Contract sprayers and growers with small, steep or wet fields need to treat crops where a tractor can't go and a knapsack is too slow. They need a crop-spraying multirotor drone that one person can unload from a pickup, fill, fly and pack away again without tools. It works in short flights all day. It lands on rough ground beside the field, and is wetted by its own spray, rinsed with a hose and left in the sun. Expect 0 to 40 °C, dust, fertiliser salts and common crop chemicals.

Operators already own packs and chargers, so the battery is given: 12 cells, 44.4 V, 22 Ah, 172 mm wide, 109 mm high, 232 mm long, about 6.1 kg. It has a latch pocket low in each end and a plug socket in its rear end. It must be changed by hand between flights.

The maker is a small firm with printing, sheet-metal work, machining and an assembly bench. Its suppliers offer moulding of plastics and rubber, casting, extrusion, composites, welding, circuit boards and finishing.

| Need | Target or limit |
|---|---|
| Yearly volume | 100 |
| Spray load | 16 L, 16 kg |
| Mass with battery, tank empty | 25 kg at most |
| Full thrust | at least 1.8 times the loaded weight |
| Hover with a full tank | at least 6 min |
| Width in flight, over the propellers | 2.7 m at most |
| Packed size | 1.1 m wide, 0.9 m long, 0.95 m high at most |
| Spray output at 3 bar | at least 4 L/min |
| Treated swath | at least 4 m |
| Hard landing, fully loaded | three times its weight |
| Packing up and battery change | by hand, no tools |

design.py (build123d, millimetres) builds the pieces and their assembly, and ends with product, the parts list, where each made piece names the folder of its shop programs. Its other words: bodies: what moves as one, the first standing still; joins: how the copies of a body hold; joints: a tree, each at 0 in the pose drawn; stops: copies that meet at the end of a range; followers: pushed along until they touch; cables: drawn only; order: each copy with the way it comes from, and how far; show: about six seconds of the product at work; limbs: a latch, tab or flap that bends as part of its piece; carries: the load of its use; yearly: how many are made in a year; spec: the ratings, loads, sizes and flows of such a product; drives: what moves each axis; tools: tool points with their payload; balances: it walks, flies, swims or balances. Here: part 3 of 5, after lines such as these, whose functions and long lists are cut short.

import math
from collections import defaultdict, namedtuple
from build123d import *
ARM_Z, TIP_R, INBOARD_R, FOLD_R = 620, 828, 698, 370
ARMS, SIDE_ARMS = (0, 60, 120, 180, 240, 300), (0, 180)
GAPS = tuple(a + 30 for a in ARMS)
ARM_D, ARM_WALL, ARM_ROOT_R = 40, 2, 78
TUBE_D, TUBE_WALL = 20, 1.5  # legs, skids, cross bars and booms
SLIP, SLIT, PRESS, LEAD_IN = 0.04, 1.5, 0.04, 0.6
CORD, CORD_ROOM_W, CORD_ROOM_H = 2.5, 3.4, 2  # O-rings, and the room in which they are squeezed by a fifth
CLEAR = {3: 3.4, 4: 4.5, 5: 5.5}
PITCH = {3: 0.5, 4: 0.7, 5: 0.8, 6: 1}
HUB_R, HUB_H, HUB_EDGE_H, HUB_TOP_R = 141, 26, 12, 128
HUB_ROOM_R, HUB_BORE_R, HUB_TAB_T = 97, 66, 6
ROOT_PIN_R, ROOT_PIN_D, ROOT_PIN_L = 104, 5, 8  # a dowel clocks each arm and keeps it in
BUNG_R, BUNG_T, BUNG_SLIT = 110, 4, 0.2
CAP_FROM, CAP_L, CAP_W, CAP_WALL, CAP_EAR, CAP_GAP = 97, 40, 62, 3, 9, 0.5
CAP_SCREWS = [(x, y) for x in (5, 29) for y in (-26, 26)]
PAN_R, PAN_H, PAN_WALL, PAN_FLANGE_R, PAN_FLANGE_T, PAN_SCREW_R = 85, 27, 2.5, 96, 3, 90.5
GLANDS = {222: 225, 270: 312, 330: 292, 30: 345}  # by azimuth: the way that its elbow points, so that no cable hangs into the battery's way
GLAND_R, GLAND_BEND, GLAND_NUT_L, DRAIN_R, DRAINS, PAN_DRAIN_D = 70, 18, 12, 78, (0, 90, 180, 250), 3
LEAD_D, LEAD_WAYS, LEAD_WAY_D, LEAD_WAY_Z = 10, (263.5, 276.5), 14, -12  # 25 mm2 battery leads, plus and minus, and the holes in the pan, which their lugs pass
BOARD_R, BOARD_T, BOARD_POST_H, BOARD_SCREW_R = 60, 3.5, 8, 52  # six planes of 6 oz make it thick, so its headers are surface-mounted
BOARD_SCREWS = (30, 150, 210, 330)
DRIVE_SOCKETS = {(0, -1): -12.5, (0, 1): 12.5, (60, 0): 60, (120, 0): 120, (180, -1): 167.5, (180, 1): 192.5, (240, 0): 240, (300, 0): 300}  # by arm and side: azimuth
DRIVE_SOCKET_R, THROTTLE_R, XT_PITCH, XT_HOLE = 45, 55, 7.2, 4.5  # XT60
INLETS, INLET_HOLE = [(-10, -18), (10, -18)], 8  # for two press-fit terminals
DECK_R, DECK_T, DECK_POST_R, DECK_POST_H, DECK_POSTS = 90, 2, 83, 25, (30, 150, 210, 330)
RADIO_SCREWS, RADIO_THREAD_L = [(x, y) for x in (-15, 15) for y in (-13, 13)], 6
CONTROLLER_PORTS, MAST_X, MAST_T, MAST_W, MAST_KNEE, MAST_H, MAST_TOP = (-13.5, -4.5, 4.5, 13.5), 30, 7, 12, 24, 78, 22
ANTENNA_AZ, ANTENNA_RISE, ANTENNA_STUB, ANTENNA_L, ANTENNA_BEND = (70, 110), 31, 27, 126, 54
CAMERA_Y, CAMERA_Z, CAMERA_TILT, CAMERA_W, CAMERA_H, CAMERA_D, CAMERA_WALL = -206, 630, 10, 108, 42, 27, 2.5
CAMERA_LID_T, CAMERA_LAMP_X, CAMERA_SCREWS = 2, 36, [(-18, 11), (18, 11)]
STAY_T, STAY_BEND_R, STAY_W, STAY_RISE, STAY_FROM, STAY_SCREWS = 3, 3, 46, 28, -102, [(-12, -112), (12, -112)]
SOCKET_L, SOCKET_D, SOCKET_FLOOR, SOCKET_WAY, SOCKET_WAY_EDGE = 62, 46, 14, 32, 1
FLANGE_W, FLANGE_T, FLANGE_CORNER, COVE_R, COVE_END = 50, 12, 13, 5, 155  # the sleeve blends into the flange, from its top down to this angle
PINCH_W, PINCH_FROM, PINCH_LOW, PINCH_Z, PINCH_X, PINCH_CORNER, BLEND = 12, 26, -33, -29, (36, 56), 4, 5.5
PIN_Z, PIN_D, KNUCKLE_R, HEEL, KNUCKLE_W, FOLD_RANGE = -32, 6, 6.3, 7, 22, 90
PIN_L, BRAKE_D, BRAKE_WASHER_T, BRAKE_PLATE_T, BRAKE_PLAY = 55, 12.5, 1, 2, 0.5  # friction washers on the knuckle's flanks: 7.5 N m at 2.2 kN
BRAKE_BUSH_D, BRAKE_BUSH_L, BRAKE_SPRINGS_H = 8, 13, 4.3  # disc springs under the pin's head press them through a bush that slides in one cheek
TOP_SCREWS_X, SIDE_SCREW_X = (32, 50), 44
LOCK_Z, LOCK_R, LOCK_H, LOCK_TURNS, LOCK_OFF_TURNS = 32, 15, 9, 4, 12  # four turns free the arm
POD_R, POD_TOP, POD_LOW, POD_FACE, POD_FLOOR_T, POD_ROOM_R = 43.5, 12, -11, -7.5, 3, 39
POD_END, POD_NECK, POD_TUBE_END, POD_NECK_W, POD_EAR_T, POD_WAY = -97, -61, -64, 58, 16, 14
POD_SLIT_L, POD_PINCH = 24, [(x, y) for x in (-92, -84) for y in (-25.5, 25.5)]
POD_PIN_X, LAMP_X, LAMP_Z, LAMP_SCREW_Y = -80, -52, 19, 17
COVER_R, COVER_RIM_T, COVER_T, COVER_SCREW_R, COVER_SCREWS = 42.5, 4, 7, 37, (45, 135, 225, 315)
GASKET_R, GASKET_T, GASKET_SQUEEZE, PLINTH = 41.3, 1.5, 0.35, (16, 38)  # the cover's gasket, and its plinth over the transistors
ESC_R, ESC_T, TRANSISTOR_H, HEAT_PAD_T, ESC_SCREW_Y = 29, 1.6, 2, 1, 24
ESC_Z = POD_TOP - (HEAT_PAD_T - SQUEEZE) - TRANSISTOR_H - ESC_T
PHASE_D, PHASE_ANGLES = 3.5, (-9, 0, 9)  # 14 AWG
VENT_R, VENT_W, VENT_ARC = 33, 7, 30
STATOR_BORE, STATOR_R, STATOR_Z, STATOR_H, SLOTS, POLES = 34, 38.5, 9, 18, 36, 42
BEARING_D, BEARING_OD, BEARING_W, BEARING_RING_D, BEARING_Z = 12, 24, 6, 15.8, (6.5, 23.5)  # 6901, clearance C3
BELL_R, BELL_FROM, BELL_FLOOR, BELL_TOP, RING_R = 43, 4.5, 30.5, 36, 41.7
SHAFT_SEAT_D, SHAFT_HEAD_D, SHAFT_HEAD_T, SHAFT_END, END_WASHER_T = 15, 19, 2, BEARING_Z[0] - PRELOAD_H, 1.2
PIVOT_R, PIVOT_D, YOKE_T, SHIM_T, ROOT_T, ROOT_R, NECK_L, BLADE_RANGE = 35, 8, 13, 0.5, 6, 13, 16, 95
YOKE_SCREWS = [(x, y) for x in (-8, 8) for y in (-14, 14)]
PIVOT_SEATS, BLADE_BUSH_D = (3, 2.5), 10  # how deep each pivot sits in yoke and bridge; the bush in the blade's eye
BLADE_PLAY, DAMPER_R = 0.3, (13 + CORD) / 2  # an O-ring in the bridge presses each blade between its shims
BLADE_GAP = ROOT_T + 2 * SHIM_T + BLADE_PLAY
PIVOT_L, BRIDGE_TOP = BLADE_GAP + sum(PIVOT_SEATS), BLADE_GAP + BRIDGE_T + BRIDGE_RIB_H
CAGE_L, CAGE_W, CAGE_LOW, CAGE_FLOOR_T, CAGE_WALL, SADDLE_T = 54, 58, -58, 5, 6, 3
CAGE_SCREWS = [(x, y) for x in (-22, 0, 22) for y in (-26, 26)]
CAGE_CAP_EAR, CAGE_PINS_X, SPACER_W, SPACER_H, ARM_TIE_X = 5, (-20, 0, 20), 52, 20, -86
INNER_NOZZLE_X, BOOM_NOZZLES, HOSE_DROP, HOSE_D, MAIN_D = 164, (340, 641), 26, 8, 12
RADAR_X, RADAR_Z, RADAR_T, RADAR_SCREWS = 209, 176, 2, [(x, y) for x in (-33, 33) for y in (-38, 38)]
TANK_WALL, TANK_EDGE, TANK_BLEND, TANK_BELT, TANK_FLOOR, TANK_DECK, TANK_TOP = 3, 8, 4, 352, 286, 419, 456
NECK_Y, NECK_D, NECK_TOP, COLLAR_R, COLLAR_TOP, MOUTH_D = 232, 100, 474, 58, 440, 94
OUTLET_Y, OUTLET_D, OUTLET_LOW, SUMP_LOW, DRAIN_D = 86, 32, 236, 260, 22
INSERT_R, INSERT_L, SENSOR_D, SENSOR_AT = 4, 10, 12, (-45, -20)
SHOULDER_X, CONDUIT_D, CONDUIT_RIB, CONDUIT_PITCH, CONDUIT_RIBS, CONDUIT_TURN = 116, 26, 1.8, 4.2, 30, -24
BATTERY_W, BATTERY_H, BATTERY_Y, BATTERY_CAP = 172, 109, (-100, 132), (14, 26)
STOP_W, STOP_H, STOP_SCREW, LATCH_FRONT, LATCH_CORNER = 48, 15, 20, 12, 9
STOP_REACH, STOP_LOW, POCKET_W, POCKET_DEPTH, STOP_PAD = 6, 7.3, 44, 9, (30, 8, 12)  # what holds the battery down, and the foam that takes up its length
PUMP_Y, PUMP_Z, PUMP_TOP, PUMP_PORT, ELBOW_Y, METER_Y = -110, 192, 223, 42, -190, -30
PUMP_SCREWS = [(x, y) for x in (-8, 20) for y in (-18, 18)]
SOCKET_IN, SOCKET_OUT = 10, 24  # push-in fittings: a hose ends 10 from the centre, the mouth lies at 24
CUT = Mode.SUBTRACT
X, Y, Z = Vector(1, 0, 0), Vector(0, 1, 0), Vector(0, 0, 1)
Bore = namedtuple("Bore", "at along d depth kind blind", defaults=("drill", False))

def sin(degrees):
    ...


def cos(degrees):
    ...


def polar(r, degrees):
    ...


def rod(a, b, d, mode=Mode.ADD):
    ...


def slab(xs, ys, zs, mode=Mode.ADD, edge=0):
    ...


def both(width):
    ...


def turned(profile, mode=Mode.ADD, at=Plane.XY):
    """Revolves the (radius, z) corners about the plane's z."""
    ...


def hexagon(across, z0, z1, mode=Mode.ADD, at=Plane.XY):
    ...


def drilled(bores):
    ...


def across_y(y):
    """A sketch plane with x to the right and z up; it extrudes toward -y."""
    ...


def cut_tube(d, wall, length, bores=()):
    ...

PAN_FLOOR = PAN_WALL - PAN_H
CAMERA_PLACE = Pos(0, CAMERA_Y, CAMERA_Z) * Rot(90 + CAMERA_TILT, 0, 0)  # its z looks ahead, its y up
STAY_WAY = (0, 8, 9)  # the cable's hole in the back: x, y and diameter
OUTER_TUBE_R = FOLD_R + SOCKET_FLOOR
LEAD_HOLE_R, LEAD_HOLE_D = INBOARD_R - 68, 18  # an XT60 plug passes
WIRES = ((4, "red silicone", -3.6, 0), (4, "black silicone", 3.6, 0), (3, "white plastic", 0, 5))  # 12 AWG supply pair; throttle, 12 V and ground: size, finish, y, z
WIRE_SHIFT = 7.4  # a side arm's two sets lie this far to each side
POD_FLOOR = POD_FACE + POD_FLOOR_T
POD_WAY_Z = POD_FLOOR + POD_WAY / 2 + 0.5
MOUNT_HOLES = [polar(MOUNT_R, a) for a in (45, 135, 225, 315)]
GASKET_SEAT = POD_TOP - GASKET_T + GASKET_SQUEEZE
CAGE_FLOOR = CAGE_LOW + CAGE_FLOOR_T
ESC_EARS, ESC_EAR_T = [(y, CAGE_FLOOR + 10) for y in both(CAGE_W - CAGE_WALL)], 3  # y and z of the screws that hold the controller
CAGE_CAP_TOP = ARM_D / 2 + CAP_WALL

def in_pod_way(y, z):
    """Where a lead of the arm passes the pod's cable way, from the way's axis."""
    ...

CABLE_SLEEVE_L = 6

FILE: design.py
def make_stator():
    with BuildPart() as stator:
        with BuildSketch(Plane.XY.offset(STATOR_Z)):
            Circle(28.5)
            Circle(25.5, mode=CUT)
            with PolarLocations(33, SLOTS):
                Rectangle(10.6, 2.4)
            with PolarLocations(STATOR_R - 0.7, SLOTS):
                Rectangle(1.2, 5.2)
            with PolarLocations(22, 6):
                Rectangle(8, 4)
            Circle(19.5)
            Circle(STATOR_BORE / 2, mode=CUT)
        extrude(amount=STATOR_H)
        with BuildSketch(Plane.XY.offset(STATOR_Z - 2.5)):  # the coils
            with PolarLocations(33, SLOTS):
                Rectangle(7.4, 4.7)
        extrude(amount=STATOR_H + 5)
    return stator.part


def make_magnet_ring():
    with BuildPart() as ring:
        with BuildSketch(Plane.XY.offset(STATOR_Z)):
            Circle(RING_R - 0.03)
            Circle(RING_R - 1.2, mode=CUT)
            with PolarLocations(STATOR_R + 1.5, POLES):
                Rectangle(2.1, 4.8)
        extrude(amount=STATOR_H)
    return ring.part


ESC_TERMINAL_X, ESC_TERMINAL_Z, ESC_LAMP_Y = 23.5, ESC_Z - 3, 13.5


def make_pod_controller():
    """Its transistors face the cover; capacitors, screw terminals and keyed sockets hang under the board."""
    with BuildPart() as esc:
        with BuildSketch():
            Circle(ESC_R)
            with Locations(*[(0, y) for y in both(2 * ESC_SCREW_Y)]):
                Circle(1.6, mode=CUT)
        extrude(amount=ESC_T)
        with Locations(*[(x, y, ESC_T + TRANSISTOR_H / 2) for x in (-3.5, 3.5) for y in range(-15, 16, 6)]):
            Box(6, 5, TRANSISTOR_H)
        for y in (-5, 5):
            rod((-11, y, -3.8), (11, y, -3.8), 8)
        for side, ys in ((-1, (-6, 6)), (1, (-7, 0, 7))):
            for y in ys:
                slab((side * (ESC_TERMINAL_X - 7), side * ESC_TERMINAL_X), (y - 3, y + 3), (-6, 0))
                rod((side * (ESC_TERMINAL_X - 3.5), y, ESC_T), (side * (ESC_TERMINAL_X - 3.5), y, ESC_T + 1.6), 5.5)
        for y in (0, ESC_LAMP_Y):
            slab((5 - ESC_TERMINAL_X, -ESC_TERMINAL_X), (y - 2.5, y + 2.5), (-5, 0))
    return esc.part


def make_heat_pad():
    with BuildPart() as pad:
        slab(both(PLINTH[0] - 2), both(PLINTH[1] - 2), (0, HEAT_PAD_T))
    return pad.part


CAGE_ESC, BOOT_L = (CAGE_L + 2 * ESC_EAR_T, 40, 20), 6
ESC_LEADS = [(d, 11 + y, 9.5 + 1.2 * z) for d, _, y, z in WIRES] + [(PHASE_D, 6.5 * k - 9, 9.5) for k in (-1, 0, 1)]  # size, y and z where each leaves the potting


def make_inboard_controller():
    """Potted in a finned case, with no bare terminal: each lead leaves through a moulded boot. Two ears screw it to the cage."""
    length, width, high = CAGE_ESC
    with BuildPart() as esc:
        slab(both(CAGE_L - 4), both(22), (0, 6))
        slab(both(length), both(width), (5, high), edge=1.5)
        with Locations(*[(0, y, high + 1) for y in range(-15, 16, 6)]):
            Box(length - 8, 2, 4)
        with BuildSketch(Plane.YZ.offset(-length / 2)):
            with Locations((0, ESC_EARS[0][1] - CAGE_FLOOR)):
                SlotCenterToCenter(CAGE_W - CAGE_WALL, CAGE_WALL + 1)
        extrude(amount=ESC_EAR_T)
        drilled([Bore((-length / 2, y, z - CAGE_FLOOR), X, CLEAR[3], ESC_EAR_T) for y, z in ESC_EARS])
        for d, y, z in ESC_LEADS:
            turned([(0, 0), (d / 2 + 1.2, 0), (d / 2 + 0.6, BOOT_L), (0, BOOT_L)], at=Plane((-length / 2, y, z), z_dir=-X))
    return esc.part


BULLET_L = 22


def make_phase_connector():
    """A mated pair of 3.5 mm bullet plugs in sealing sleeves, along z."""
    with BuildPart() as pair:
        turned([(0, 0), (2.2, 0), (2.8, 3), (2.8, 9), (3.1, 9), (3.1, BULLET_L - 3), (2.2, BULLET_L), (0, BULLET_L)])
        for z, way in ((0, Z), (BULLET_L, -Z)):
            rod((0, 0, z), Z * z + way * 4, PHASE_D, CUT)
    return pair.part


LAMP_FOOT = 2.5

def make_navigation_lamp():
    with BuildPart() as lamp:
        with BuildSketch():
            RectangleRounded(17, 44, 5)
        extrude(amount=12)
        fillet(lamp.faces().sort_by(Axis.Z)[-1].edges(), 3.5)
        for y in both(2 * LAMP_SCREW_Y):
            rod((0, y, LAMP_FOOT), (0, y, 12), 6.4, CUT)
            rod((0, y, 0), (0, y, 12), CLEAR[3], CUT)
        slab(both(11), both(22), (1.5, 8), CUT)
        rod((0, 0, 0), (0, 0, 2), 4, CUT)
        slab((2.5, 5.5), both(22), (2, 8))  # its strip of LEDs
    return lamp.part


XT_SOCKET_H, XT_PLUG_H = 8, 16


def keyed(width, length, z):
    """The XT60 outline, with two corners cut off at its minus end."""
    with BuildSketch(Plane.XY.offset(z)) as outline:
        Rectangle(width, length)
        chamfer(outline.vertices().group_by(Axis.Y)[-1], 2.4)
    return outline.sketch


def make_drive_socket():
    with BuildPart() as socket:
        extrude(keyed(8.1, 15.5, 0), amount=XT_SOCKET_H)
        extrude(keyed(6.5, 13.7, XT_SOCKET_H), amount=7.5)
        for y in both(XT_PITCH):
            rod((0, y, 0), (0, y, -4), XT_HOLE - 0.2)
    return socket.part


def make_drive_plug():
    with BuildPart() as plug:
        extrude(keyed(8.1, 15.5, 0), amount=XT_PLUG_H)
        extrude(keyed(6.5, 13.7, 0), amount=7.6, mode=CUT)
    return plug.part


def make_flight_controller():
    with BuildPart() as box:
        slab(both(46), both(68), (0, 17), edge=3)
        for y in both(68):
            slab(both(38), (y - 3, y + 3), (6, 11), CUT)
        with Locations(*[(x, y, 8.5) for x in CONTROLLER_PORTS for y in both(64)]):  # keyed sockets
            Box(7.5, 4, 5)
    return box.part


COMPASS = (18, 18, 7)


def make_compass():
    with BuildPart() as case:
        slab(both(COMPASS[0]), both(COMPASS[1]), (0, COMPASS[2]), edge=1)
    return case.part


TERMINAL_W, TERMINAL_H, PALM_W, PALM_T, BARREL_D, BARREL_END, LUG_TURN, TERMINAL_WASHER_T = 16, 7, 12.5, 3, 9, 26, 9, 1.6


def make_battery_terminal():  # its knurl is left out
    """Its spigot is pressed into a plated hole of the power board; a spanner holds its square while a lead's lug is screwed on its top."""
    with BuildPart() as block:
        slab(both(TERMINAL_W), both(TERMINAL_W), (0, TERMINAL_H))
        rod((0, 0, 0), (0, 0, -BOARD_T - 0.6), INLET_HOLE + PRESS)
        rod((0, 0, 0), (0, 0, TERMINAL_H), 6, CUT)
    return block.part


def make_battery_lug():
    """Crimped and sleeved on its lead beforehand; the barrel points to -y."""
    with BuildPart() as lug:
        with BuildSketch():
            Circle(PALM_W / 2)
            Rectangle(PALM_W, PALM_W, align=(Align.CENTER, Align.MAX))
            Circle(3.2, mode=CUT)
        extrude(amount=PALM_T)
        rod((0, -9, BARREL_D / 2 + 0.2), (0, -BARREL_END, BARREL_D / 2 + 0.2), BARREL_D)
    return lug.part


def make_satellite_receiver():
    with BuildPart() as puck:
        turned([(0, 0), (24, 0), (24, 10), (19, 16), (0, 17)])
    return puck.part


def make_radio():
    with BuildPart() as radio:
        slab(both(40), both(36), (0, 15), edge=2)
        for x in both(22):
            rod((x, 0, 15), (x, 0, 21), 6.3)
        drilled([Bore((x, y, 0), Z, 3, RADIO_THREAD_L) for x, y in RADIO_SCREWS])
    return radio.part


def make_antenna():
    knee, way = Vector(0, 0, ANTENNA_STUB), Vector(sin(ANTENNA_BEND), 0, cos(ANTENNA_BEND))
    with BuildPart() as antenna:
        turned([(0, -8), (3, -8), (3, 0), (5, 0), (5, 14), (4.2, 15), (4.2, ANTENNA_STUB), (0, ANTENNA_STUB)])
        rod(knee - Y * 4.8, knee + Y * 4.8, 10.4)
        turned([(0, 0), (4, 0), (4, 12), (5.5, 14), (6, ANTENNA_L - 5), (5, ANTENNA_L - 2), (3, ANTENNA_L), (0, ANTENNA_L)], at=Plane(knee, x_dir=Y, z_dir=way))
    return antenna.part


def make_antenna_nut():
    with BuildPart() as nut:
        hexagon(8, 0, 2)
        rod((0, 0, 0), (0, 0, 2), 6, CUT)
    return nut.part


def make_camera():
    with BuildPart() as camera:
        turned([(0, -16), (8, -16), (8, 1.5), (6.5, 1.5), (6, 0), (3.5, 0), (3, 1), (0, 1.5)])
        slab(both(19), both(19), (-18.5, -CAMERA_WALL - 8))
    return camera.part


def make_headlamp():
    with BuildPart() as lamp:
        turned([(0, -17), (10.5, -17), (10.5, -CAMERA_WALL - 10), (9.5, -CAMERA_WALL - 10), (9.5, 0.5), (8, 0.5), (3, -3), (2, -1.5), (0, -1)])
    return lamp.part


RADAR_H = 18


def make_radar():
    with BuildPart() as radar:
        with BuildSketch():
            RectangleRounded(58, 70, 10)
            with Locations(*[(x * 0.9, y * 0.9) for x, y in RADAR_SCREWS]):
                Circle(9)
        extrude(amount=-RADAR_H)
        turned([(0, 0), (27.5, 0), (27.5, 1), (0, 1)])
        drilled([Bore((x, y, 0), -Z, 3, 8) for x, y in RADAR_SCREWS])
    return radar.part


BATTERY_FRONT, BATTERY_REAR = BATTERY_Y[0] + BATTERY_CAP[0], BATTERY_Y[1] - BATTERY_CAP[1]
# one plug holds both poles, and two cut corners let it in one way only
PLUG_AT, PLUG_NOSE, PLUG_KEY, PLUG_L = (-45, BATTERY_Y[1], 72), (38, 20, 12), 6, 26
POLES_X, POLE_D, POLE_DEPTH, PLUG_BARB, PLUG_WALL, PLUG_LEADS = (8, -8), 8, 9, 0.6, 1.5, 15  # the leads leave its side, this far from the battery
PLUG_FACE = Plane(PLUG_AT, x_dir=-X, z_dir=Y)


def make_battery():
    with BuildPart() as case:
        with BuildSketch(across_y(BATTERY_REAR)):
            with Locations((0, BATTERY_H / 2)):
                RectangleRounded(BATTERY_W - 3, BATTERY_H - 3, 5)
            with Locations(*[(x, z + k) for x in both(BATTERY_W - 3) for z in (16, 84) for k in (0, 4, 8)]):
                Rectangle(1.6, 1.6, mode=CUT)
        extrude(amount=BATTERY_REAR - BATTERY_FRONT)
    return case.part


def stop_pocket(y):
    slab(both(POCKET_W), (y - POCKET_DEPTH, y + POCKET_DEPTH), (STOP_LOW - 0.3, STOP_H + 1), CUT)


def plug_outline(plane, grow):
    with BuildSketch(plane) as outline:
        Rectangle(PLUG_NOSE[0] + 2 * grow, PLUG_NOSE[1] + 2 * grow)
        chamfer(outline.vertices().group_by(Axis.Y)[0], PLUG_KEY)
    return outline.sketch


def make_battery_foot():
    y = BATTERY_Y[0]
    with BuildPart() as foot:
        slab(both(BATTERY_W - 2), (y + 4, BATTERY_FRONT), (1, BATTERY_H - 1))
        slab(both(STOP_W + 8), (y, y + 4), (1, STOP_H + 3))
        with BuildSketch(across_y(y + 4)):  # ribs
            with Locations((0, BATTERY_H / 2)):
                with Locations(*[(x, 0) for x in (-50, -17, 17, 50)]):
                    Rectangle(1.5, BATTERY_H - 4)
                with Locations((0, -17), (0, 17)):
                    Rectangle(BATTERY_W - 4, 1.5)
                for lean in (-45, 45):
                    with Locations((-33, 0), (33, 0)):
                        Rectangle(140, 4, rotation=lean)
                Rectangle(BATTERY_W - 4, BATTERY_H - 4, mode=Mode.INTERSECT)
        extrude(amount=3)
        for sx in (-1, 1):
            for zs in ((0, 26), (BATTERY_H - 26, BATTERY_H)):
                slab((sx * (BATTERY_W / 2 - 26), sx * BATTERY_W / 2), (y, BATTERY_FRONT - 0.5), zs, edge=2.5)
        for x in both(BATTERY_W):  # a grip in each side
            slab((x - 12, x + 12), (y + 6, BATTERY_FRONT - 1), (32, BATTERY_H - 32), CUT)
        stop_pocket(y)
    return foot.part


def make_battery_head():
    y = BATTERY_Y[1]
    with BuildPart() as head:
        slab(both(BATTERY_W), (BATTERY_REAR, y), (0, BATTERY_H), edge=4)
        for x in both(BATTERY_W):
            slab((x - 4, x + 4), (BATTERY_REAR + 5, BATTERY_REAR + 14), (68, 88), CUT)
        slab((-16, 60), (y - 14, y), (78, 96), CUT)  # the grip
        extrude(plug_outline(PLUG_FACE, 0.15), amount=-PLUG_NOSE[2], mode=CUT)
        drilled([Bore(PLUG_FACE.from_local_coords((x, -2, 0)), -Y, POLE_D, PLUG_NOSE[2] + POLE_DEPTH + 1) for x in POLES_X])
        slab((PLUG_AT[0] - 5, PLUG_AT[0] + 5), (y - 2, y - 6), (PLUG_AT[2], PLUG_AT[2] + PLUG_NOSE[1] / 2 + 1.2), CUT)  # for the plug's latch
        stop_pocket(y)
    return head.part


def make_battery_plug():
    top, tip = PLUG_NOSE[1] / 2, -PLUG_NOSE[2]
    with BuildPart() as plug:
        extrude(plug_outline(Plane.XY, 0), amount=tip)
        extrude(plug_outline(Plane.XY, PLUG_WALL), amount=PLUG_L)
        slab((0, PLUG_NOSE[0] / 2 + PLUG_WALL), both(PLUG_NOSE[1] + 2 * PLUG_WALL), (PLUG_LEADS - 7, PLUG_L))
        for x in POLES_X:
            rod((x, -2, tip), (x, -2, tip - POLE_DEPTH), POLE_D - 0.04)
        slab(both(10), (top - 4, top + 2), (tip + 1.5, 14), CUT)
        with BuildSketch(Plane.YZ):  # the latch, with its barb and thumb piece
            Polygon((top - 1.2, tip), (top, tip), (top, -5.5), (top + 0.15 + PLUG_BARB, -2.6), (top + 0.15 + PLUG_BARB, -2.1), (top, -2.1), (top, 6), (top + 2.5, 7), (top + 2.5, 12), (top - 1.2, 12), align=None)
        extrude(amount=4, both=True)
    return plug.part


CONDUIT_L = CONDUIT_PITCH * CONDUIT_RIBS


def make_lead_conduit():  # its slit and the hollows of its ribs are left out
    crest, root = CONDUIT_D / 2, CONDUIT_D / 2 - CONDUIT_RIB
    ribs = [(r, CONDUIT_PITCH * (k + f)) for k in range(CONDUIT_RIBS) for r, f in ((root, 0.2), (crest, 0.3), (crest, 0.7), (root, 0.8))]
    with BuildPart() as conduit:
        turned([(root - 0.6, 0), (root, 0), *ribs, (root, CONDUIT_L), (root - 0.6, CONDUIT_L)])
    return conduit.part


CAP_T, CAP_H, STRAINER_T = 3, 34, 1.5


def make_filler_cap():
    r = NECK_D / 2
    with BuildPart() as cap:
        turned([(1, 0), (r, 0), (r, CAP_T - CAP_H), (r + 6, CAP_T - CAP_H), (r + 7, CAP_T - 2), (r + 3, CAP_T + 3), (12, CAP_T + 3), (11, CAP_T + 8), (1, CAP_T + 8)])
        with PolarLocations(r + 16, 12):
            with Locations((0, 0, -3)):
                Cylinder(12, 22, mode=CUT)
        with BuildSketch(Plane.YZ) as tether:
            with BuildLine():
                Spline((8, CAP_T + 5), (30, 26), (56, 24), (66, 0), (54, CAP_T - CAP_H + 4))
            trace(line_width=2)
        extrude(tether.sketch, amount=7, both=True)
    return cap.part


def make_spigot(d, bore, pilot, high):
    """A threaded neck with a flange that is spin-welded to the tank."""
    with BuildPart() as spigot:
        turned([(bore / 2, -TANK_WALL), (pilot / 2 - 0.3, -TANK_WALL), (pilot / 2 - 0.3, 0), (d / 2 + 4, 0), (d / 2 + 4, 3), (d / 2, 3), (d / 2, high), (bore / 2, high)])
    return spigot.part


NECK_BORE = 89


def make_strainer():  # its mesh is left out
    r = NECK_D / 2
    with BuildPart() as basket:
        turned([(0, -70), (32, -70), (NECK_BORE / 2 - 0.5, 0), (r - 0.5, 0), (r - 0.5, STRAINER_T), (NECK_BORE / 2 - 1.5, STRAINER_T), (31, -69), (0, -69)])
        with Locations(*[(x, y, -70) for x in range(-18, 19, 12) for y in range(-18, 19, 12)]):
            Box(8, 8, 4, mode=CUT)
    return basket.part


SUCTION_SCREEN, TIP_SCREEN, SCREEN_FLANGE_T = (15, OUTLET_D - 0.5, 56), (10, 14.5, 32), 1  # across, across the flange, long


def make_screen(d, flange, length):  # the mesh over its windows is left out
    """A thimble that stands against the flow on its flange; the liquid passes from outside in."""
    with BuildPart() as screen:
        turned([(d / 2 - 1.5, 0), (flange / 2, 0), (flange / 2, SCREEN_FLANGE_T), (d / 2, SCREEN_FLANGE_T), (d / 2, length), (0, length), (0, length - 1.5), (d / 2 - 1.5, length - 1.5)])
        for xs, ys in ((both(2 * d), both(0.42 * d)), (both(0.42 * d), both(2 * d))):
            slab(xs, ys, (4, length - 3), CUT)
    return screen.part


def make_sensor_grommet():
    with BuildPart() as grommet:
        turned([(4, -2), (9, -2), (9, 0), (SENSOR_D / 2 + 0.25, 0), (SENSOR_D / 2 + 0.25, 5), (5, 6), (4, 6)])
    return grommet.part


def make_level_sensor():
    with BuildPart() as sensor:
        turned([(0, -12), (5, -12), (5, -5), (8, -5), (8, -2), (4.25, -2), (4.25, 9), (0, 14)])
    return sensor.part


def push_in(at, way, hose, reach=SOCKET_OUT):
    """One leg of a push-in fitting, with its release collar; open_way opens it."""
    at, way = Vector(at), Vector(way)
    r = hose / 2
    turned([(0, 0), (r + 1.5, 0), (r + 1.5, reach - 16), (r + 3.5, reach - 14), (r + 3.5, reach - 4), (r + 1.2, reach - 4), (r + 1.2, reach - 2), (r + 3, reach - 2), (r + 3, reach), (0, reach)], at=Plane(at, z_dir=way))


def open_way(at, way, hose, reach=SOCKET_OUT):
    at, way = Vector(at), Vector(way)
    rod(at - way * 2, at + way * reach, hose - 3.5, CUT)
    rod(at + way * (reach - SOCKET_OUT + SOCKET_IN), at + way * reach, hose, CUT)


def fitting(legs):
    with BuildPart() as part:
        Box(16, 16, 16)
        fillet(part.edges(), 6)
        for way, hose in legs:
            push_in((0, 0, 0), way, hose)
        for way, hose in legs:
            open_way((0, 0, 0), way, hose)
    return part.part


def make_hose_elbow():
    return fitting([(Y, MAIN_D), (Z, MAIN_D)])


def make_hose_tee():
    return fitting([(-Y, MAIN_D), (X, HOSE_D), (-X, HOSE_D)])


OUTLET_THREAD = 14


def make_tank_outlet():
    """Screws onto the tank's spigot, whose end is at z = 0, and clamps the suction strainer's flange there."""
    knee, r = (0, 0, PUMP_Z - OUTLET_LOW), OUTLET_D / 2
    with BuildPart() as outlet:
        turned([(0, knee[2] - 7), (6, knee[2] - 7), (8.5, knee[2] - 3), (8.5, -20), (9.5, -20), (9.5, -17), (8.5, -17), (8.5, -6), (r + 3, -6), (r + 3, OUTLET_THREAD), (r, OUTLET_THREAD), (r, -SCREEN_FLANGE_T), (0, -SCREEN_FLANGE_T)])
        push_in(knee, -Y, MAIN_D)
        open_way(knee, -Y, MAIN_D)
        rod(Vector(knee) - Z * 3, (0, 0, 0), 10, CUT)
    return outlet.part


METER_PORT = 30


def make_flow_meter():
    with BuildPart() as meter:
        rod((0, 0, -11), (0, 0, 13), 28)
        for way in (Y, -Y):
            push_in((0, 0, 0), way, MAIN_D, METER_PORT)
        for way in (Y, -Y):
            open_way((0, 0, 0), way, MAIN_D, METER_PORT)
        rod((0, 0, -5), (0, 0, 5), 18, CUT)
    return meter.part


PUMP_END, PUMP_AXIS_Z = 88, 4


def make_pump():
    """About the middle of its ports, which lie along y; the motor points to +x."""
    top, z = PUMP_TOP - PUMP_Z, PUMP_AXIS_Z
    with BuildPart() as pump:
        slab((-24, 28), both(50), (-22, top), edge=4)
        slab((22, 27), both(56), (-25, top - 1))
        rod((28, 0, z), (PUMP_END, 0, z), 46)
        for way in (Y, -Y):
            push_in((0, 0, 0), way, MAIN_D, PUMP_PORT)
        for y in both(46):
            rod((27, y, z), (44, y, z), 8)
        for way in (Y, -Y):
            open_way((0, 0, 0), way, MAIN_D, PUMP_PORT)
        rod((-10, 0, z), (2, 0, z), 30, CUT)  # the valve chamber behind the diaphragm
        rod((8, 0, z), (24, 0, z), 26, CUT)
        rod((36, 0, z), (PUMP_END - 8, 0, z), 23, CUT)
        rod((8, 0, z), (PUMP_END, 0, z), 6.06, CUT)
        drilled([Bore((x, y, top), -Z, 3, 7) for x, y in PUMP_SCREWS] + [Bore((PUMP_END, 0, z + k), -X, 3, 3) for k in both(32)])
    return pump.part


def make_pump_rotor():
    with BuildPart() as rotor:
        rod((9, 0, 0), (PUMP_END + 1, 0, 0), 6)
        rod((36.1, 0, 0), (PUMP_END - 8.1, 0, 0), 22)
        rod((11, 1.5, 0), (19, 1.5, 0), 19)  # the eccentric that strokes the diaphragm
    return rotor.part


NOZZLE_LOW, NOZZLE_CAP_LOW, NOZZLE_PORT, COUPLING_END = -78, -95, 18, 35


def make_nozzle_body():
    """Clamps on a tube along x. The hose passes under the tube; the anti-drip valve points down and to +x."""
    fork, slope = Vector(0, 0, -37), Vector(1, 0, -1).normalized()
    with BuildPart() as body:
        rod((-9, 0, 0), (9, 0, 0), 29)
        for x in both(15):
            rod((x - 1.5, 0, 0), (x + 1.5, 0, 0), 33)
        slab(both(14), (-22, -10), (-7, 5), edge=1.5)
        slab(both(12), (10, 20), (-4, 4), edge=1.5)
        rod((0, -17.5, 5), (0, -17.5, 7.5), 5.5)
        turned([(0, -10), (7, -10), (7, -68), (8.5, -68), (8.5, NOZZLE_LOW), (0, NOZZLE_LOW)])
        rod((-NOZZLE_PORT, 0, -HOSE_DROP), (NOZZLE_PORT, 0, -HOSE_DROP), 13)
        valve = Plane(fork, x_dir=Y, z_dir=slope)
        turned([(0, 0), (6.5, 0), (6.5, 18), (9, 20), (9, 28), (12, 28), (12, 41), (6.5, 42), (6, 54), (0, 54)], at=valve)
        with BuildSketch(valve.offset(29)):
            with PolarLocations(12, 6):
                Rectangle(5, 3)
        extrude(amount=11)
        rod((-NOZZLE_PORT, 0, 0), (NOZZLE_PORT, 0, 0), TUBE_D, CUT)
        rod((-NOZZLE_PORT, 0, -HOSE_DROP), (NOZZLE_PORT, 0, -HOSE_DROP), 8, CUT)
        rod((0, 0, -HOSE_DROP), (0, 0, NOZZLE_LOW), 6, CUT)
        rod((0, 0, NOZZLE_LOW), (0, 0, NOZZLE_LOW + TIP_SCREEN[2] + 2), TIP_SCREEN[0] + 1.5, CUT)  # the tip strainer's room
        rod((0, 0, NOZZLE_LOW), (0, 0, NOZZLE_LOW + SCREEN_FLANGE_T), TIP_SCREEN[1] + 0.2, CUT)
        rod(fork, fork + slope * 30, 5, CUT)
    return body.part


def make_nozzle_cap():
    with BuildPart() as cap:
        turned([(6, NOZZLE_CAP_LOW), (9.5, NOZZLE_CAP_LOW), (10.5, -86), (13, -85), (13.5, -73), (8.5, -73), (8.5, NOZZLE_LOW - 2), (6, NOZZLE_LOW - 2)])
        for s in (-1, 1):
            slab(both(3), (s * 9, s * 17), (NOZZLE_CAP_LOW + 1, -75), edge=1)
    return cap.part


def make_nozzle_tip():
    with BuildPart() as tip:
        turned([(0, -109), (5, -109), (6, -107), (6, NOZZLE_LOW - 2), (8.4, NOZZLE_LOW - 2), (8.4, NOZZLE_LOW), (2, NOZZLE_LOW), (2, -104), (0, -106)])
        slab(both(14), both(0.8), (-109, -105), CUT)  # the fan's slit
    return tip.part


def make_hose_coupling():
    with BuildPart() as coupling:
        turned([(2.5, NOZZLE_PORT - 7), (4, NOZZLE_PORT - 7), (4, NOZZLE_PORT), (6, NOZZLE_PORT), (6, COUPLING_END - 4), (5, COUPLING_END - 4), (5, COUPLING_END - 2), (6.5, COUPLING_END - 2),
                (6.5, COUPLING_END), (4, COUPLING_END), (4, COUPLING_END - 13), (2.5, COUPLING_END - 13)], at=Plane.YZ)
        hexagon(13, NOZZLE_PORT, NOZZLE_PORT + 9, at=Plane.YZ)
        rod((NOZZLE_PORT, 0, 0), (COUPLING_END - 13, 0, 0), 5, CUT)
        rod((COUPLING_END - 13, 0, 0), (COUPLING_END, 0, 0), HOSE_D, CUT)
    return coupling.part


def make_port_plug():
    with BuildPart() as plug:
        turned([(0, NOZZLE_PORT - 7), (4, NOZZLE_PORT - 7), (4, NOZZLE_PORT), (6.5, NOZZLE_PORT), (6.5, NOZZLE_PORT + 2), (0, NOZZLE_PORT + 2)], at=Plane.YZ)
    return plug.part


def make_tube_plug():
    with BuildPart() as plug:
        grip = TUBE_D / 2 - TUBE_WALL + 0.25
        turned([(0, -10), (grip - 1, -10), (grip, -8), (grip, 0), (TUBE_D / 2, 0), (TUBE_D / 2, 2), (0, 3)])
    return plug.part


def make_hose(d, length):
    return cut_tube(d, d / 6 if d == MAIN_D else 1.5, length)


CONNECTOR_L = 66


def make_connector():
    """A mated pair of round waterproof plugs along z, with the cable's way through it."""
    with BuildPart() as plugs:
        turned([(3.2, 0), (7, 0), (8.5, 3), (8.5, 14), (6.5, 14), (7.5, 34), (7.5, 44), (10, 44), (10, 58), (7, 58), (6, CONNECTOR_L), (3.2, CONNECTOR_L)])
    return plugs.part


SPLITTER_D, SPLITTER_L = 20, 40


def make_sensor_splitter():
    with BuildPart() as splitter:
        r, end = SPLITTER_D / 2, SPLITTER_L / 2
        turned([(0, -end), (r - 1.5, -end), (r, 3 - end), (r, end - 3), (r - 1.5, end), (0, end)])
    return splitter.part


def make_spare_plug():
    with BuildPart() as plug:
        turned([(2.5, 0), (4, 0), (6.5, 8), (6.5, 28), (5, 30), (5, 36), (0, 36), (0, 8), (2.5, 8)])
        slab(both(13), both(7), (34, 48), edge=1)
    return plug.part


def make_cable_tie(d, beside):
    """Round a tube of diameter d along z and what lies beside it toward +x: (distance between the axes, diameter)."""
    far, small = beside
    with BuildPart() as tie:
        for grow, mode in ((1.1, Mode.ADD), (0, CUT)):
            lean = math.degrees(math.acos((d - small) / 2 / far))
            (x0, y0), (x1, y1) = polar(d / 2 + grow, lean), polar(small / 2 + grow, lean)
            with BuildSketch():
                Circle(d / 2 + grow)
                Polygon((x0, -y0), (far + x1, -y1), (far + x1, y1), (x0, y0), align=None)
                with Locations((far, 0)):
                    Circle(small / 2 + grow)
            extrude(amount=1.8, both=True, mode=mode)
        slab((-d / 2 - 5, -d / 2 - 0.6), both(5), both(5))
    return tie.part


# ======== Where the copies sit, what holds them, and the order of assembly

AT, BODIES, STOWED = defaultdict(list), defaultdict(list, frame=[]), {}
JOINS, JOINTS, STOPS, DRIVES, LIMBS, FOLLOWERS, ORDER, CABLES = [], [], [], [], [], [], [], []
FLIP, ALONG_X, ALONG_Y = Rot(180, 0, 0), Location(Plane((0, 0, 0), x_dir=Z, z_dir=X)), Location(Plane((0, 0, 0), x_dir=X, z_dir=Y))
DOWN_X = Location(Plane((0, 0, 0), x_dir=-Z, z_dir=X))
HUB = Pos(0, 0, ARM_Z)
WORLD = Location()
# by rotor: azimuth of its arm, azimuth of its first blade, 1 for anticlockwise
TIP_ROTORS = {0: (91, 1), 60: (14, 1), 120: (27, -1), 180: (105, -1), 240: (140, 1), 300: (20, -1)}
INBOARD_ROTORS = {0: (90, -1), 180: (102, 1)}
LEVERS = {0: -60, 60: 170, 120: 180, 180: 180, 240: 0, 300: 90}
ARM_NAMES = {0: "right", 60: "rear right", 120: "rear left", 180: "left", 240: "front left", 300: "front right"}
STOW_SKEW = 25  # the side arms' blades are stowed this far aft, so that the boom folds past them
PARKED = {f"{ARM_NAMES[a]} inboard rotor": 180 - pose for a, (pose, _) in INBOARD_ROTORS.items()}  # blades along the arm, clear of the folded boom


def point(place, at=(0, 0, 0)):
    return [round(v, 3) for v in (place * Pos(*at)).position]


def way(place, along=Z):
    return [round(v, 6) for v in (place * Pos(*along)).position - place.position]


def facing(at, out, x=None):
    return Location(Plane(at, x_dir=x, z_dir=out))


def put(piece, place, body="frame"):
    AT[piece].append(place)
    BODIES[body].append(f"{piece}-{len(AT[piece])}")
    return BODIES[body][-1]


def step(copies, place=WORLD, along=None, travel=60):
    copies = [copies] if isinstance(copies, str) else list(copies)
    return {"put": copies, "from": way(place, along), "travel": travel} if along is not None else {"put": copies}


def screws(piece, place, spots, out, body="frame", travel=30):
    """Puts screws or nuts on the spots, heads toward out; gives their step."""
    return step([put(piece, place * facing(at, out), body) for at in spots], place, out, travel)


def group(name, steps):
    ORDER.append({"group": name, "steps": steps})
    return "@" + name


def join(a, b, how):
    JOINS.append([a, b, how])


def hinge(name, on, place, axis=Z, at=(0, 0, 0), **more):
    JOINTS.append({"name": name, "type": "hinge", "on": on, "moves": name, "at": point(place, at), "axis": way(place, axis), **more})


def cable(d, finish, *runs):
    """Each run is a body, a place and points there."""
    spots = [(body, Vector(point(place, at))) for body, place, points in runs for at in points]
    chords = [b - a for (_, a), (_, b) in zip(spots, spots[1:])]
    heads = [chords[0], *[u / u.dot(u) + v / v.dot(v) for u, v in zip(chords, chords[1:])], chords[-1]]  # along the arc through each point and its neighbours
    CABLES.append({"d": d, "finish": finish, "through": [[body, list(p), [round(v, 4) for v in head.normalized()]] for (body, p), head in zip(spots, heads)]})


def half_turn(a, b, out):
    """Points of a half circle from a to b that bulges toward out."""
    middle, r = (Vector(a) + Vector(b)) / 2, (Vector(a) - Vector(b)) / 2
    return [tuple(middle + r * cos(angle) + out * r.length * sin(angle)) for angle in range(0, 181, 45)]


def fit_motor(name, place, body, pose):
    """place: the mounting face, z toward the propeller. Gives the motor as a group, and the place of its rotor."""
    turn = Pos(place.position) * Rot(0, 0, pose) * (FLIP if way(place)[2] < 0 else WORLD)
    carrier, stator = put("Stator carrier", place, body), put("Stator", place, body)
    bell, magnets, shaft = put("Motor bell", turn, name), put("Magnet ring", turn, name), put("Motor shaft", turn, name)
    bearings = [(put("Bearing outer ring", place * Pos(0, 0, z), body), put("Bearing inner ring", turn * Pos(0, 0, z), name)) for z in BEARING_Z]
    washer, spring = put("Shaft washer", turn * Pos(0, 0, SHAFT_END - END_WASHER_T), name), put("Preload spring", turn * Pos(0, 0, SHAFT_END), name)
    join(stator, carrier, "glue"), join(magnets, bell, "glue"), join(shaft, bell, "press"), join(bearings[1][1], shaft, "press")
    for outer, _ in bearings:
        join(outer, carrier, "press")  # into the warmed carrier, wetted with retaining compound
    # The washer seats on the shaft's end. Its wave spring pushes the sliding inner ring with 150 N, as much as the full thrust, and takes up tolerance and heat.
    # The magnets drive the propeller through the bell and the yoke's four screws; the shaft and its end screw carry thrust, but no drive torque.
    rotor = group(name + " bell", [step(bell), step(shaft, place, Z), step(magnets, place, -Z)])
    # The shaft is pressed in while the foot's seat is still empty: a tubular anvil goes through it and backs the tight inner ring, so the balls take no force.
    # The foot's bearing then slides over the shaft and is pressed by its outer ring, with the carrier screwed to a fixture by its four mounting holes.
    motor = group(name + " motor", [step(carrier), step(bearings[1], place, Z), step(stator, place, Z), step(rotor, place, Z), step(bearings[0], place, -Z),
                                    step(spring, place, -Z, 20), step(washer, place, -Z, 20), screws("Button screw M5x10", turn, [(0, 0, SHAFT_END - END_WASHER_T)], -Z, name)])
    hinge(name, body, Pos(place.position))
    DRIVES.append({"joint": name, "by": [stator, magnets], "rated": 3.4, "peak": 5.7, "speed": 26400})  # direct; 100 rpm/V on 44.4 V without load, 60 A at the peak
    return motor, turn


def fit_propeller(name, turn, pose, hand, size, hub):
    """Gives the steps that fit the propeller to its rotor. It is built aside on its upturned bridge, whose pivots locate shims and blades."""
    top, xs = BELL_TOP + YOKE_T, (PIVOT_R, -PIVOT_R)
    yoke, bridge = put(hub + " yoke", turn * Pos(0, 0, BELL_TOP), name), put(hub + " bridge", turn * Pos(0, 0, top), name)
    dampers, pivots, *shims = ([put(piece, turn * Pos(x, 0, top + z), name) for x in xs] for piece, z in (
        ("Blade damper", BLADE_GAP - BLADE_PLAY + CORD_ROOM_H / 2), ("Blade pivot", -PIVOT_SEATS[0]), ("Blade shim", 0), ("Blade shim", SHIM_T + ROOT_T)))
    blades = []
    for k, x in enumerate(xs):
        pivot, joint = Pos(*point(turn, (x, 0, top + SHIM_T + ROOT_T / 2))), f"{name} blade {k + 1}"
        foil, bush = put(f"{size} blade {'CCW' if hand > 0 else 'CW'}", pivot * Rot(0, 0, pose + 180 * k), joint), put("Blade bush", pivot, joint)
        join(foil, bush, "overmould")
        blades.append(group(joint, [step(bush), step(foil, turn, Z, 20)]))
        hinge(joint, name, pivot, range=[-BLADE_RANGE, BLADE_RANGE], holds_by=[shims[1][k], foil])
        STOPS.extend({"joint": joint, "at": end, "between": [foil, bridge]} for end in (-BLADE_RANGE, BLADE_RANGE))
    propeller = group(name + " propeller", [step(bridge), *[step(c, turn, -Z, 30) for c in (dampers, pivots, shims[1], *blades, shims[0], yoke)],
                                            screws("Blade screw", turn, [(x, 0, top + BRIDGE_TOP) for x in xs], Z, name, 40)])
    return [step(propeller, turn, Z), screws("Cap screw M3x18", turn, [(x, y, top) for x, y in YOKE_SCREWS], Z, name)]


def stowed(name, pose, azimuth):
    """The joint values that lay a rotor's blades back along its arm."""
    turn = (azimuth + 90 - pose + 90) % 180 - 90
    side = 1 if round(pose + turn - azimuth) % 360 == 90 else -1
    return {name: turn - STOW_SKEW * round(cos(azimuth)) * (azimuth in SIDE_ARMS), f"{name} blade 1": 90 * side, f"{name} blade 2": -90 * side}


def fit_socket_screws(place, body):
    return [screws("Cap screw M3x12", place, [(x, -PINCH_W / 2, PINCH_Z) for x in PINCH_X], -Y, body), screws("Cap screw M3x5", place, [(x, 0, SOCKET_D / 2) for x in TOP_SCREWS_X], Z, body),
            *[screws("Cap screw M3x5", place, [(SIDE_SCREW_X, s * SOCKET_D / 2, 0)], s * Y, body) for s in (-1, 1)]]


BOARD_Z = BOARD_POST_H - PAN_H
BOARD_TOP = BOARD_Z + BOARD_T
PLUG_Z = BOARD_TOP + XT_SOCKET_H + XT_PLUG_H
LUGS = [HUB * Pos(x, y, BOARD_TOP + TERMINAL_H) * Rot(0, 0, -math.copysign(LUG_TURN, x)) for x, y in INLETS]
WIRE_WAVE = ((16, -9), (50, 6), (85, -11), (120, 8), (155, -11), (190, 6))  # from the fold and above the axis: 50 of slack in all


def arm_wires(azimuth, side, body, ends):
    """One drive's leads from its sockets on the power board through the fold, with a wave of slack to each side of it."""
    # The leads come ready-made. A pod's are threaded outward, ring lugs first; an inboard controller's own are threaded inward, plugs first. The slit seals go on afterwards.
    # The braided sleeve at the fold is left out
    arm, socket = HUB * Rot(0, 0, azimuth), HUB * Rot(0, 0, DRIVE_SOCKETS[azimuth, side])
    for (d, finish, y, z), end in zip(WIRES, ends):
        rise = [(DRIVE_SOCKET_R, y, PLUG_Z), (DRIVE_SOCKET_R + 12, y, PLUG_Z + 12)] if y else [(THROTTLE_R, 0, BOARD_TOP + 8), (THROTTLE_R + 1, 0, 1), (THROTTLE_R + 9, 0, HUB_TAB_T + 4)]
        y += WIRE_SHIFT * side
        inner, outer = ([(FOLD_R + s * x, y * 0.8, z + h) for x, h in WIRE_WAVE] for s in (-1, 1))
        cable(d, finish, ("frame", socket, rise), ("frame", arm, [(ARM_ROOT_R + 2, y, HUB_TAB_T + 4), *[(BUNG_R + k, y, z) for k in (-6, -1, BUNG_T + 1, BUNG_T + 8)], *inner[::-1]]), (body, arm, outer), (body, *end))

def fit_inboard(azimuth, arm, body, tube):
    """Gives the steps that hang the inboard drive on a side arm, its propeller's steps and its stowed values."""
    name, (pose, hand), at = f"{ARM_NAMES[azimuth]} inboard rotor", INBOARD_ROTORS[azimuth], arm * Pos(INBOARD_R, 0, 0)
    face = at * Pos(0, 0, CAGE_LOW - SPACER_H)
    motor, turn = fit_motor(name, face * FLIP, body, pose)
    cage, spacer, cap = put("Inboard cage", at, body), put("Motor spacer", face, body), put("Inboard cap", at * Pos(-CAGE_L / 2, 0, 0), body)
    esc = put("Inboard controller", at * Pos(0, 0, CAGE_FLOOR), body)
    join(cap, tube, "clamp"), join(cage, tube, "clamp")
    end, bullets = -CAGE_ESC[0] / 2 - BOOT_L, []
    drive = group(name + " drive", [step(cage), step(spacer, at, -Z), step(motor, at, -Z), screws("Cap screw M4x30", at, [(x, y, CAGE_FLOOR) for x, y in MOUNT_HOLES], Z, body, 90),
                                    step(esc, at, -X, 80), screws("Cap screw M3x8", at, [(-CAGE_ESC[0] / 2, y, z) for y, z in ESC_EARS], -X, body)])  # its foot lies on heat paste
    for k, (a, (_, boot_y, boot_z)) in enumerate(zip(PHASE_ANGLES[::-1], ESC_LEADS[len(WIRES):]), -1):
        x, y = polar(VENT_R, 180 + a)
        bullet = at * facing((-84, 10 * k - 2, -49), (3, 0, -1))
        bullets.append(step(put("Phase connector", bullet, body), at, -Z, 30))
        cable(PHASE_D, "black silicone", (body, at, [(end, boot_y, CAGE_FLOOR + boot_z), (end - 6, boot_y, CAGE_FLOOR + boot_z + 0.5), (-58, 5 * k - 13, -34), (ARM_TIE_X, 3.6 * k, -22), (-103, 7 * k, -33)]),
              (body, bullet, [(0, 0, -6), (0, 0, 3)]))
        cable(PHASE_D, "black silicone", (body, bullet, [(0, 0, BULLET_L - 3), (0, 0, BULLET_L + 5)]), (body, at, [(-42, y, -64), (x, y, CAGE_LOW - SPACER_H + 1), (x, y, CAGE_LOW - SPACER_H - STATOR_Z + 2.5)]))
    hole = LEAD_HOLE_R - INBOARD_R
    arm_wires(azimuth, 1, body, [(at, [(hole - 30, y, 4), (hole - 8 + z, y * 0.8, -4), (hole + z * 0.8 - 1.4, y * 0.6, -19), (hole + 7 + z, y + 4, z - 36), (end - 6, boot_y, CAGE_FLOOR + boot_z),
                                       (end, boot_y, CAGE_FLOOR + boot_z)]) for (_, _, y, z), (_, boot_y, boot_z) in zip(WIRES, ESC_LEADS)])
    tie = put("Arm tie", at * Pos(ARM_TIE_X, 0, 0) * DOWN_X, body)
    sleeve = put("Arm grommet", at * Pos(hole, 0, -ARM_D / 2), body)
    join(tie, tube, "tie"), join(sleeve, tube, "press")
    steps = [step(drive, at, -Z), step(cap, at, Z), step(sleeve, at, -Z, 20), *bullets, {"put": [tie], "in_place": "tied"}, screws("Cap screw M3x12", at, [(x, y, CAP_GAP + CAGE_CAP_EAR) for x, y in CAGE_SCREWS], Z, body),
             screws("Button screw M3x5", at, [(x, 0, CAGE_CAP_TOP) for x in CAGE_PINS_X], Z, body)]
    return steps, fit_propeller(name, turn, pose, hand, "Inboard", "Inboard"), stowed(name, pose, azimuth)


def fit_pod(azimuth, arm, body, tube):
    """Gives the steps that put the tip drive on its arm, its propeller's steps and its stowed values."""
    name, (pose, hand), side = f"{ARM_NAMES[azimuth]} rotor", TIP_ROTORS[azimuth], azimuth in SIDE_ARMS
    at = arm * Pos(TIP_R, 0, 0) * (FLIP if side else WORLD)
    motor, turn = fit_motor(name, at * Pos(0, 0, POD_FACE) * FLIP, body, pose)
    pod, esc, cover = put("Motor pod", at, body), put("Pod controller", at * Pos(0, 0, ESC_Z), body), put("Pod cover", at * Pos(0, 0, POD_TOP), body)
    lamp, bush = put("Navigation lamp", at * Pos(LAMP_X, 0, LAMP_Z), body), put("Cable bush", at * Pos(POD_TUBE_END, 0, POD_WAY_Z), body)
    sleeve = put("Cable sleeve", at * Pos(1.5 - POD_ROOM_R - CABLE_SLEEVE_L, 0, POD_WAY_Z) * ALONG_X, body)
    seal, gasket = put("Phase seal", at * Pos(0, 0, POD_FACE), body), put("Pod gasket", at * Pos(0, 0, GASKET_SEAT), body)
    pad, ring = put("Heat pad", at * Pos(0, 0, ESC_Z + ESC_T + TRANSISTOR_H), body), put("Lamp seal", at * Pos(LAMP_X, 0, LAMP_Z - CORD_ROOM_H / 2), body)
    join(pod, tube, "clamp"), join(bush, pod, "press"), join(sleeve, pod, "glue"), join(seal, pod, "press"), join(pad, esc, "glue")
    drive = group(name + " drive", [
        step(pod), step(bush, at, -X), step(sleeve, at, X, 10), step(seal, at, Z, 30), step(motor, at, -Z), screws("Cap screw M4x10", at, [(x, y, POD_FLOOR) for x, y in MOUNT_HOLES], Z, body),
        step(esc, at, Z), screws("Cap screw M3x8", at, [(0, y, ESC_Z + ESC_T) for y in both(2 * ESC_SCREW_Y)], Z, body), step([pad, gasket], at, Z, 20),
        step(cover, at, Z), screws("Button screw M3x10", at, [(*polar(COVER_SCREW_R, a), POD_TOP + COVER_RIM_T) for a in COVER_SCREWS], Z, body),
        step(ring, at, Z, 20), step(lamp, at, Z), screws("Cap screw M3x8", at, [(LAMP_X, y, LAMP_Z + LAMP_FOOT) for y in both(2 * LAMP_SCREW_Y)], Z, body)])
    for k, a in enumerate(PHASE_ANGLES, -1):
        x, y = polar(VENT_R, a)
        cable(PHASE_D, "black silicone", (body, at, [(ESC_TERMINAL_X, 7 * k, ESC_TERMINAL_Z), (x - 2.7, 6 * k, ESC_TERMINAL_Z - 3.2), *[(x, y, z) for z in (POD_FLOOR + 0.5, POD_FACE, POD_FACE - STATOR_Z + 2.5)]]))
    for y, finish in ((-1, "red plastic"), (1, "black plastic")):
        cable(1.2, finish, (body, at, [(-ESC_TERMINAL_X, ESC_LAMP_Y + y, ESC_TERMINAL_Z), (-31, 7 + 2 * y, 6.3), (-38, 3 * y, 6), (LAMP_X + 7, 2.8 * y, 6.5), (LAMP_X, y, 13), (LAMP_X, y, LAMP_Z + 1), (LAMP_X + 2.5, y, LAMP_Z + 5)]))
    ways = [(y, z, *in_pod_way(y, z)) for _, _, y, z in WIRES]
    arm_wires(azimuth, -side, body, [(at, [*[(-185, WIRE_SHIFT + z, -y)] * side, (-150, y * 0.8 + WIRE_SHIFT * side, z), *[(x, u, POD_WAY_Z + v) for x in (POD_TUBE_END - 16, POD_TUBE_END - 3, POD_TUBE_END + 10, -42)],
                                           (-ESC_TERMINAL_X, y * 1.65, ESC_TERMINAL_Z)]) for y, z, u, v in ways])
    steps = [step(drive, at, X, 70), screws("Cap screw M3x16", at, [(x, y, -POD_EAR_T / 2) for x, y in POD_PINCH], -Z, body), screws("Cap screw M3x5", at, [(POD_PIN_X, 0, SOCKET_D / 2)], Z, body)]
    return steps, fit_propeller(name, turn, pose, hand, "Tip", "Propeller"), stowed(name, pose, azimuth)


def fit_fold_pin(fold):
    """Gives the steps of a fold's pin and brake."""
    def at(y):
        return fold * facing((0, y, PIN_Z), -Y, -X)

    flank = KNUCKLE_W / 2
    plate_y = -flank - BRAKE_WASHER_T
    bush_y = plate_y - BRAKE_PLATE_T
    springs_y = bush_y - BRAKE_BUSH_L
    washers = [put("Brake washer", at(y)) for y in (flank + BRAKE_WASHER_T, -flank)]
    return [step(put("Brake plate", at(plate_y)), fold, -Z, 20), step(washers, fold, -Z, 20), step(put("Brake bush", at(bush_y)), fold, -Y, 20), step(put("Brake springs", at(springs_y)), fold, -Y, 20),
            screws("Fold pin", fold, [(0, springs_y - BRAKE_SPRINGS_H, PIN_Z)], -Y, travel=80), screws("Lock nut M5", fold, [(0, FLANGE_W / 2, PIN_Z)], Y)]


def fit_arm(azimuth):
    """Gives the arm as a group, its inner tube and the steps of its propellers."""
    arm, body, lock = HUB * Rot(0, 0, azimuth), f"{ARM_NAMES[azimuth]} arm", f"{ARM_NAMES[azimuth]} lock"
    fold = arm * Pos(FOLD_R, 0, 0)
    inward = fold * Rot(0, 0, 180)
    inner_tube, inner = put("Side inner tube" if azimuth in SIDE_ARMS else "Inner arm tube", arm * Pos(ARM_ROOT_R, 0, 0) * ALONG_X), put("Inner fold socket", inward)
    tube, outer = put("Side arm tube" if azimuth in SIDE_ARMS else "Outer arm tube", arm * Pos(OUTER_TUBE_R, 0, 0) * ALONG_X, body), put("Outer fold socket", fold, body)
    join(inner, inner_tube, "clamp"), join(outer, tube, "clamp")
    cap, lever = put("Lock cap", fold * Pos(0, 0, LOCK_Z), lock), put("Lock lever", fold * Pos(0, 0, LOCK_Z + LOCK_H) * Rot(0, 0, LEVERS[azimuth]), lock)
    join(cap, lever, "glue")  # run up to the lever's head with high-strength thread locker, so that the lever lifts it off the cones
    knob = group(lock, [step(lever), step(cap, fold, -Z, 30)])
    plug = put("Side arm bung" if azimuth in SIDE_ARMS else "Arm bung", arm * Pos(BUNG_R, 0, 0) * ALONG_X)
    join(plug, inner_tube, "press")
    steps = [step(inner), step(outer, fold, X), *fit_fold_pin(fold),
             step(inner_tube, fold, -X, 70), *fit_socket_screws(inward, "frame"), step(tube, fold, X, 70), *fit_socket_screws(fold, body), step(knob, fold, Z, 40)]
    fits = [fit_pod(azimuth, arm, body, tube)] + ([fit_inboard(azimuth, arm, body, tube)] if azimuth in SIDE_ARMS else [])
    JOINTS.append({"name": lock, "type": "screw", "on": "frame", "moves": lock, "at": point(fold, (0, 0, LOCK_Z)), "axis": [0, 0, 1], "pitch": PITCH[5], "range": [0, 360 * LOCK_OFF_TURNS], "comes_out": True})
    # The cone's friction keeps the lock tight. In flight the thrust closes the joint; undone, the arm is pushed down against its brake until it meets the floor of the fork.
    STOWED[body] = {lock: 360 * LOCK_TURNS, **{k: v for fit in fits for k, v in fit[2].items()}}
    hinge(body, "frame", fold, Y, (0, 0, PIN_Z), range=[0, FOLD_RANGE], holds_by=[cap, outer], after=STOWED[body])
    STOPS.extend({"joint": body, "at": end, "between": [outer, inner]} for end in (0, FOLD_RANGE))
    return group(body, steps + [s for fit in fits for s in fit[0]] + [step(plug, fold, -X)]), inner_tube, [s for fit in fits for s in fit[1]]


def gland(azimuth):
    return HUB * facing((*polar(GLAND_R, azimuth), -PAN_H), -Z, polar(1, GLANDS[azimuth]))


def fit_hub():
    """Gives the hub with its arms and belly as a group, and the steps of all propellers."""
    hub = put("Hub", HUB)
    pins = [put("Root pin", HUB * Pos(*polar(ROOT_PIN_R, a), HUB_H - 0.5 - ROOT_PIN_L)) for a in ARMS]
    for pin in pins:
        join(pin, hub, "press")
    steps, propellers = [step(hub), step(pins, HUB, Z, 15)], []
    for azimuth in ARMS:
        arm, tube, more = fit_arm(azimuth)
        root = HUB * Rot(0, 0, azimuth) * Pos(CAP_FROM, 0, 0)
        cap = put("Root cap", root)
        join(cap, tube, "clamp"), join(hub, tube, "clamp")
        steps += [step(arm, HUB, -Z), step(cap, HUB, -Z), screws("Cap screw M4x16", root, [(x, y, -CAP_GAP - CAP_EAR) for x, y in CAP_SCREWS], -Z)]
        propellers += more
    pan, board = put("Belly pan", HUB), put("Power board", HUB * Pos(0, 0, BOARD_Z))
    posts = [put("Board standoff", HUB * Pos(*polar(BOARD_SCREW_R, a), -PAN_H)) for a in BOARD_SCREWS]
    for post in posts:
        join(post, pan, "press")
    seats = [HUB * Rot(0, 0, a) * Pos(DRIVE_SOCKET_R, 0, BOARD_TOP) for a in DRIVE_SOCKETS.values()]
    sockets, plugs = [put("Drive socket", seat) for seat in seats], [put("Drive plug", seat * Pos(0, 0, XT_SOCKET_H)) for seat in seats]
    for socket, plug in zip(sockets, plugs):
        join(socket, board, "solder")
        join(plug, socket, "press")  # its sprung contacts hold it, and it pulls off by hand
    terminals = [put("Battery terminal", HUB * Pos(x, y, BOARD_TOP)) for x, y in INLETS]
    mouths = [HUB * Rot(0, 0, a) * facing((PAN_R, 0, LEAD_WAY_Z), X) for a in LEAD_WAYS]
    grommets = [put("Lead grommet", mouth) for mouth in mouths]
    for terminal, grommet in zip(terminals, grommets):
        join(terminal, board, "press"), join(grommet, pan, "press")
    board = group("board", [step(board), step(sockets, HUB, Z, 20), step(terminals, HUB, Z, 20)])
    belly = group("belly", [step(pan), step(posts, HUB, -Z, 20), step([put("Cable gland", gland(a)) for a in GLANDS], HUB, -Z, 30),
                            screws("Gland nut", HUB, [(*polar(GLAND_R, a), PAN_FLOOR) for a in GLANDS], Z), step(board, HUB, Z),
                            screws("Cap screw M3x8", HUB, [(*polar(BOARD_SCREW_R, a), BOARD_TOP) for a in BOARD_SCREWS], Z)])
    # A bead of silicone closes the pan's rim and its notches round the tubes
    steps += [step(belly, HUB, -Z), screws("Cap screw M3x8", HUB, [(*polar(PAN_SCREW_R, a), -PAN_FLANGE_T) for a in GAPS], -Z), step(plugs, HUB, Z, 40)]
    # The battery's leads come ready-made with plug and lugs. Each lug passes its hole in the pan and is screwed down from above; the slit grommet follows.
    steps += [step([put("Battery lug", lug) for lug in LUGS], HUB, Z, 20), step([put("Terminal washer", lug * Pos(0, 0, PALM_T)) for lug in LUGS], HUB, Z, 20),
              screws("Cap screw M6x10", HUB, [(x, y, BOARD_TOP + TERMINAL_H + PALM_T + TERMINAL_WASHER_T) for x, y in INLETS], Z),
              *[step(grommet, mouth, Z, 10) for grommet, mouth in zip(grommets, mouths)]]
    housing, lid, stay = put("Camera housing", CAMERA_PLACE), put("Camera lid", CAMERA_PLACE), put("Camera stay", WORLD)
    eyes = [put("Camera", CAMERA_PLACE * Pos(0, -3, CAMERA_D))] + [put("Headlamp", CAMERA_PLACE * Pos(x, 0, CAMERA_D)) for x in both(2 * CAMERA_LAMP_X)]
    for eye in eyes:
        join(eye, housing, "glue")
    grommet = put("Nose grommet", CAMERA_PLACE * Pos(*STAY_WAY[:2]))
    join(grommet, stay, "press")
    nose = group("nose", [step(housing), step(eyes, CAMERA_PLACE, -Z, 40), step(lid, CAMERA_PLACE, -Z), step(stay, CAMERA_PLACE, -Z), step(grommet, CAMERA_PLACE, -Z, 15),
                          screws("Tapping screw 2.9x13", CAMERA_PLACE, [(x, y, -STAY_T) for x, y in CAMERA_SCREWS], -Z)])
    return group("airframe", steps + [step(nose, HUB, -Z), screws("Cap screw M4x10", HUB, [(x, y, -STAY_T) for x, y in STAY_SCREWS], -Z)]), propellers


DECK_Z = HUB_TAB_T + DECK_POST_H
DOME = HUB * Pos(0, 0, HUB_H)
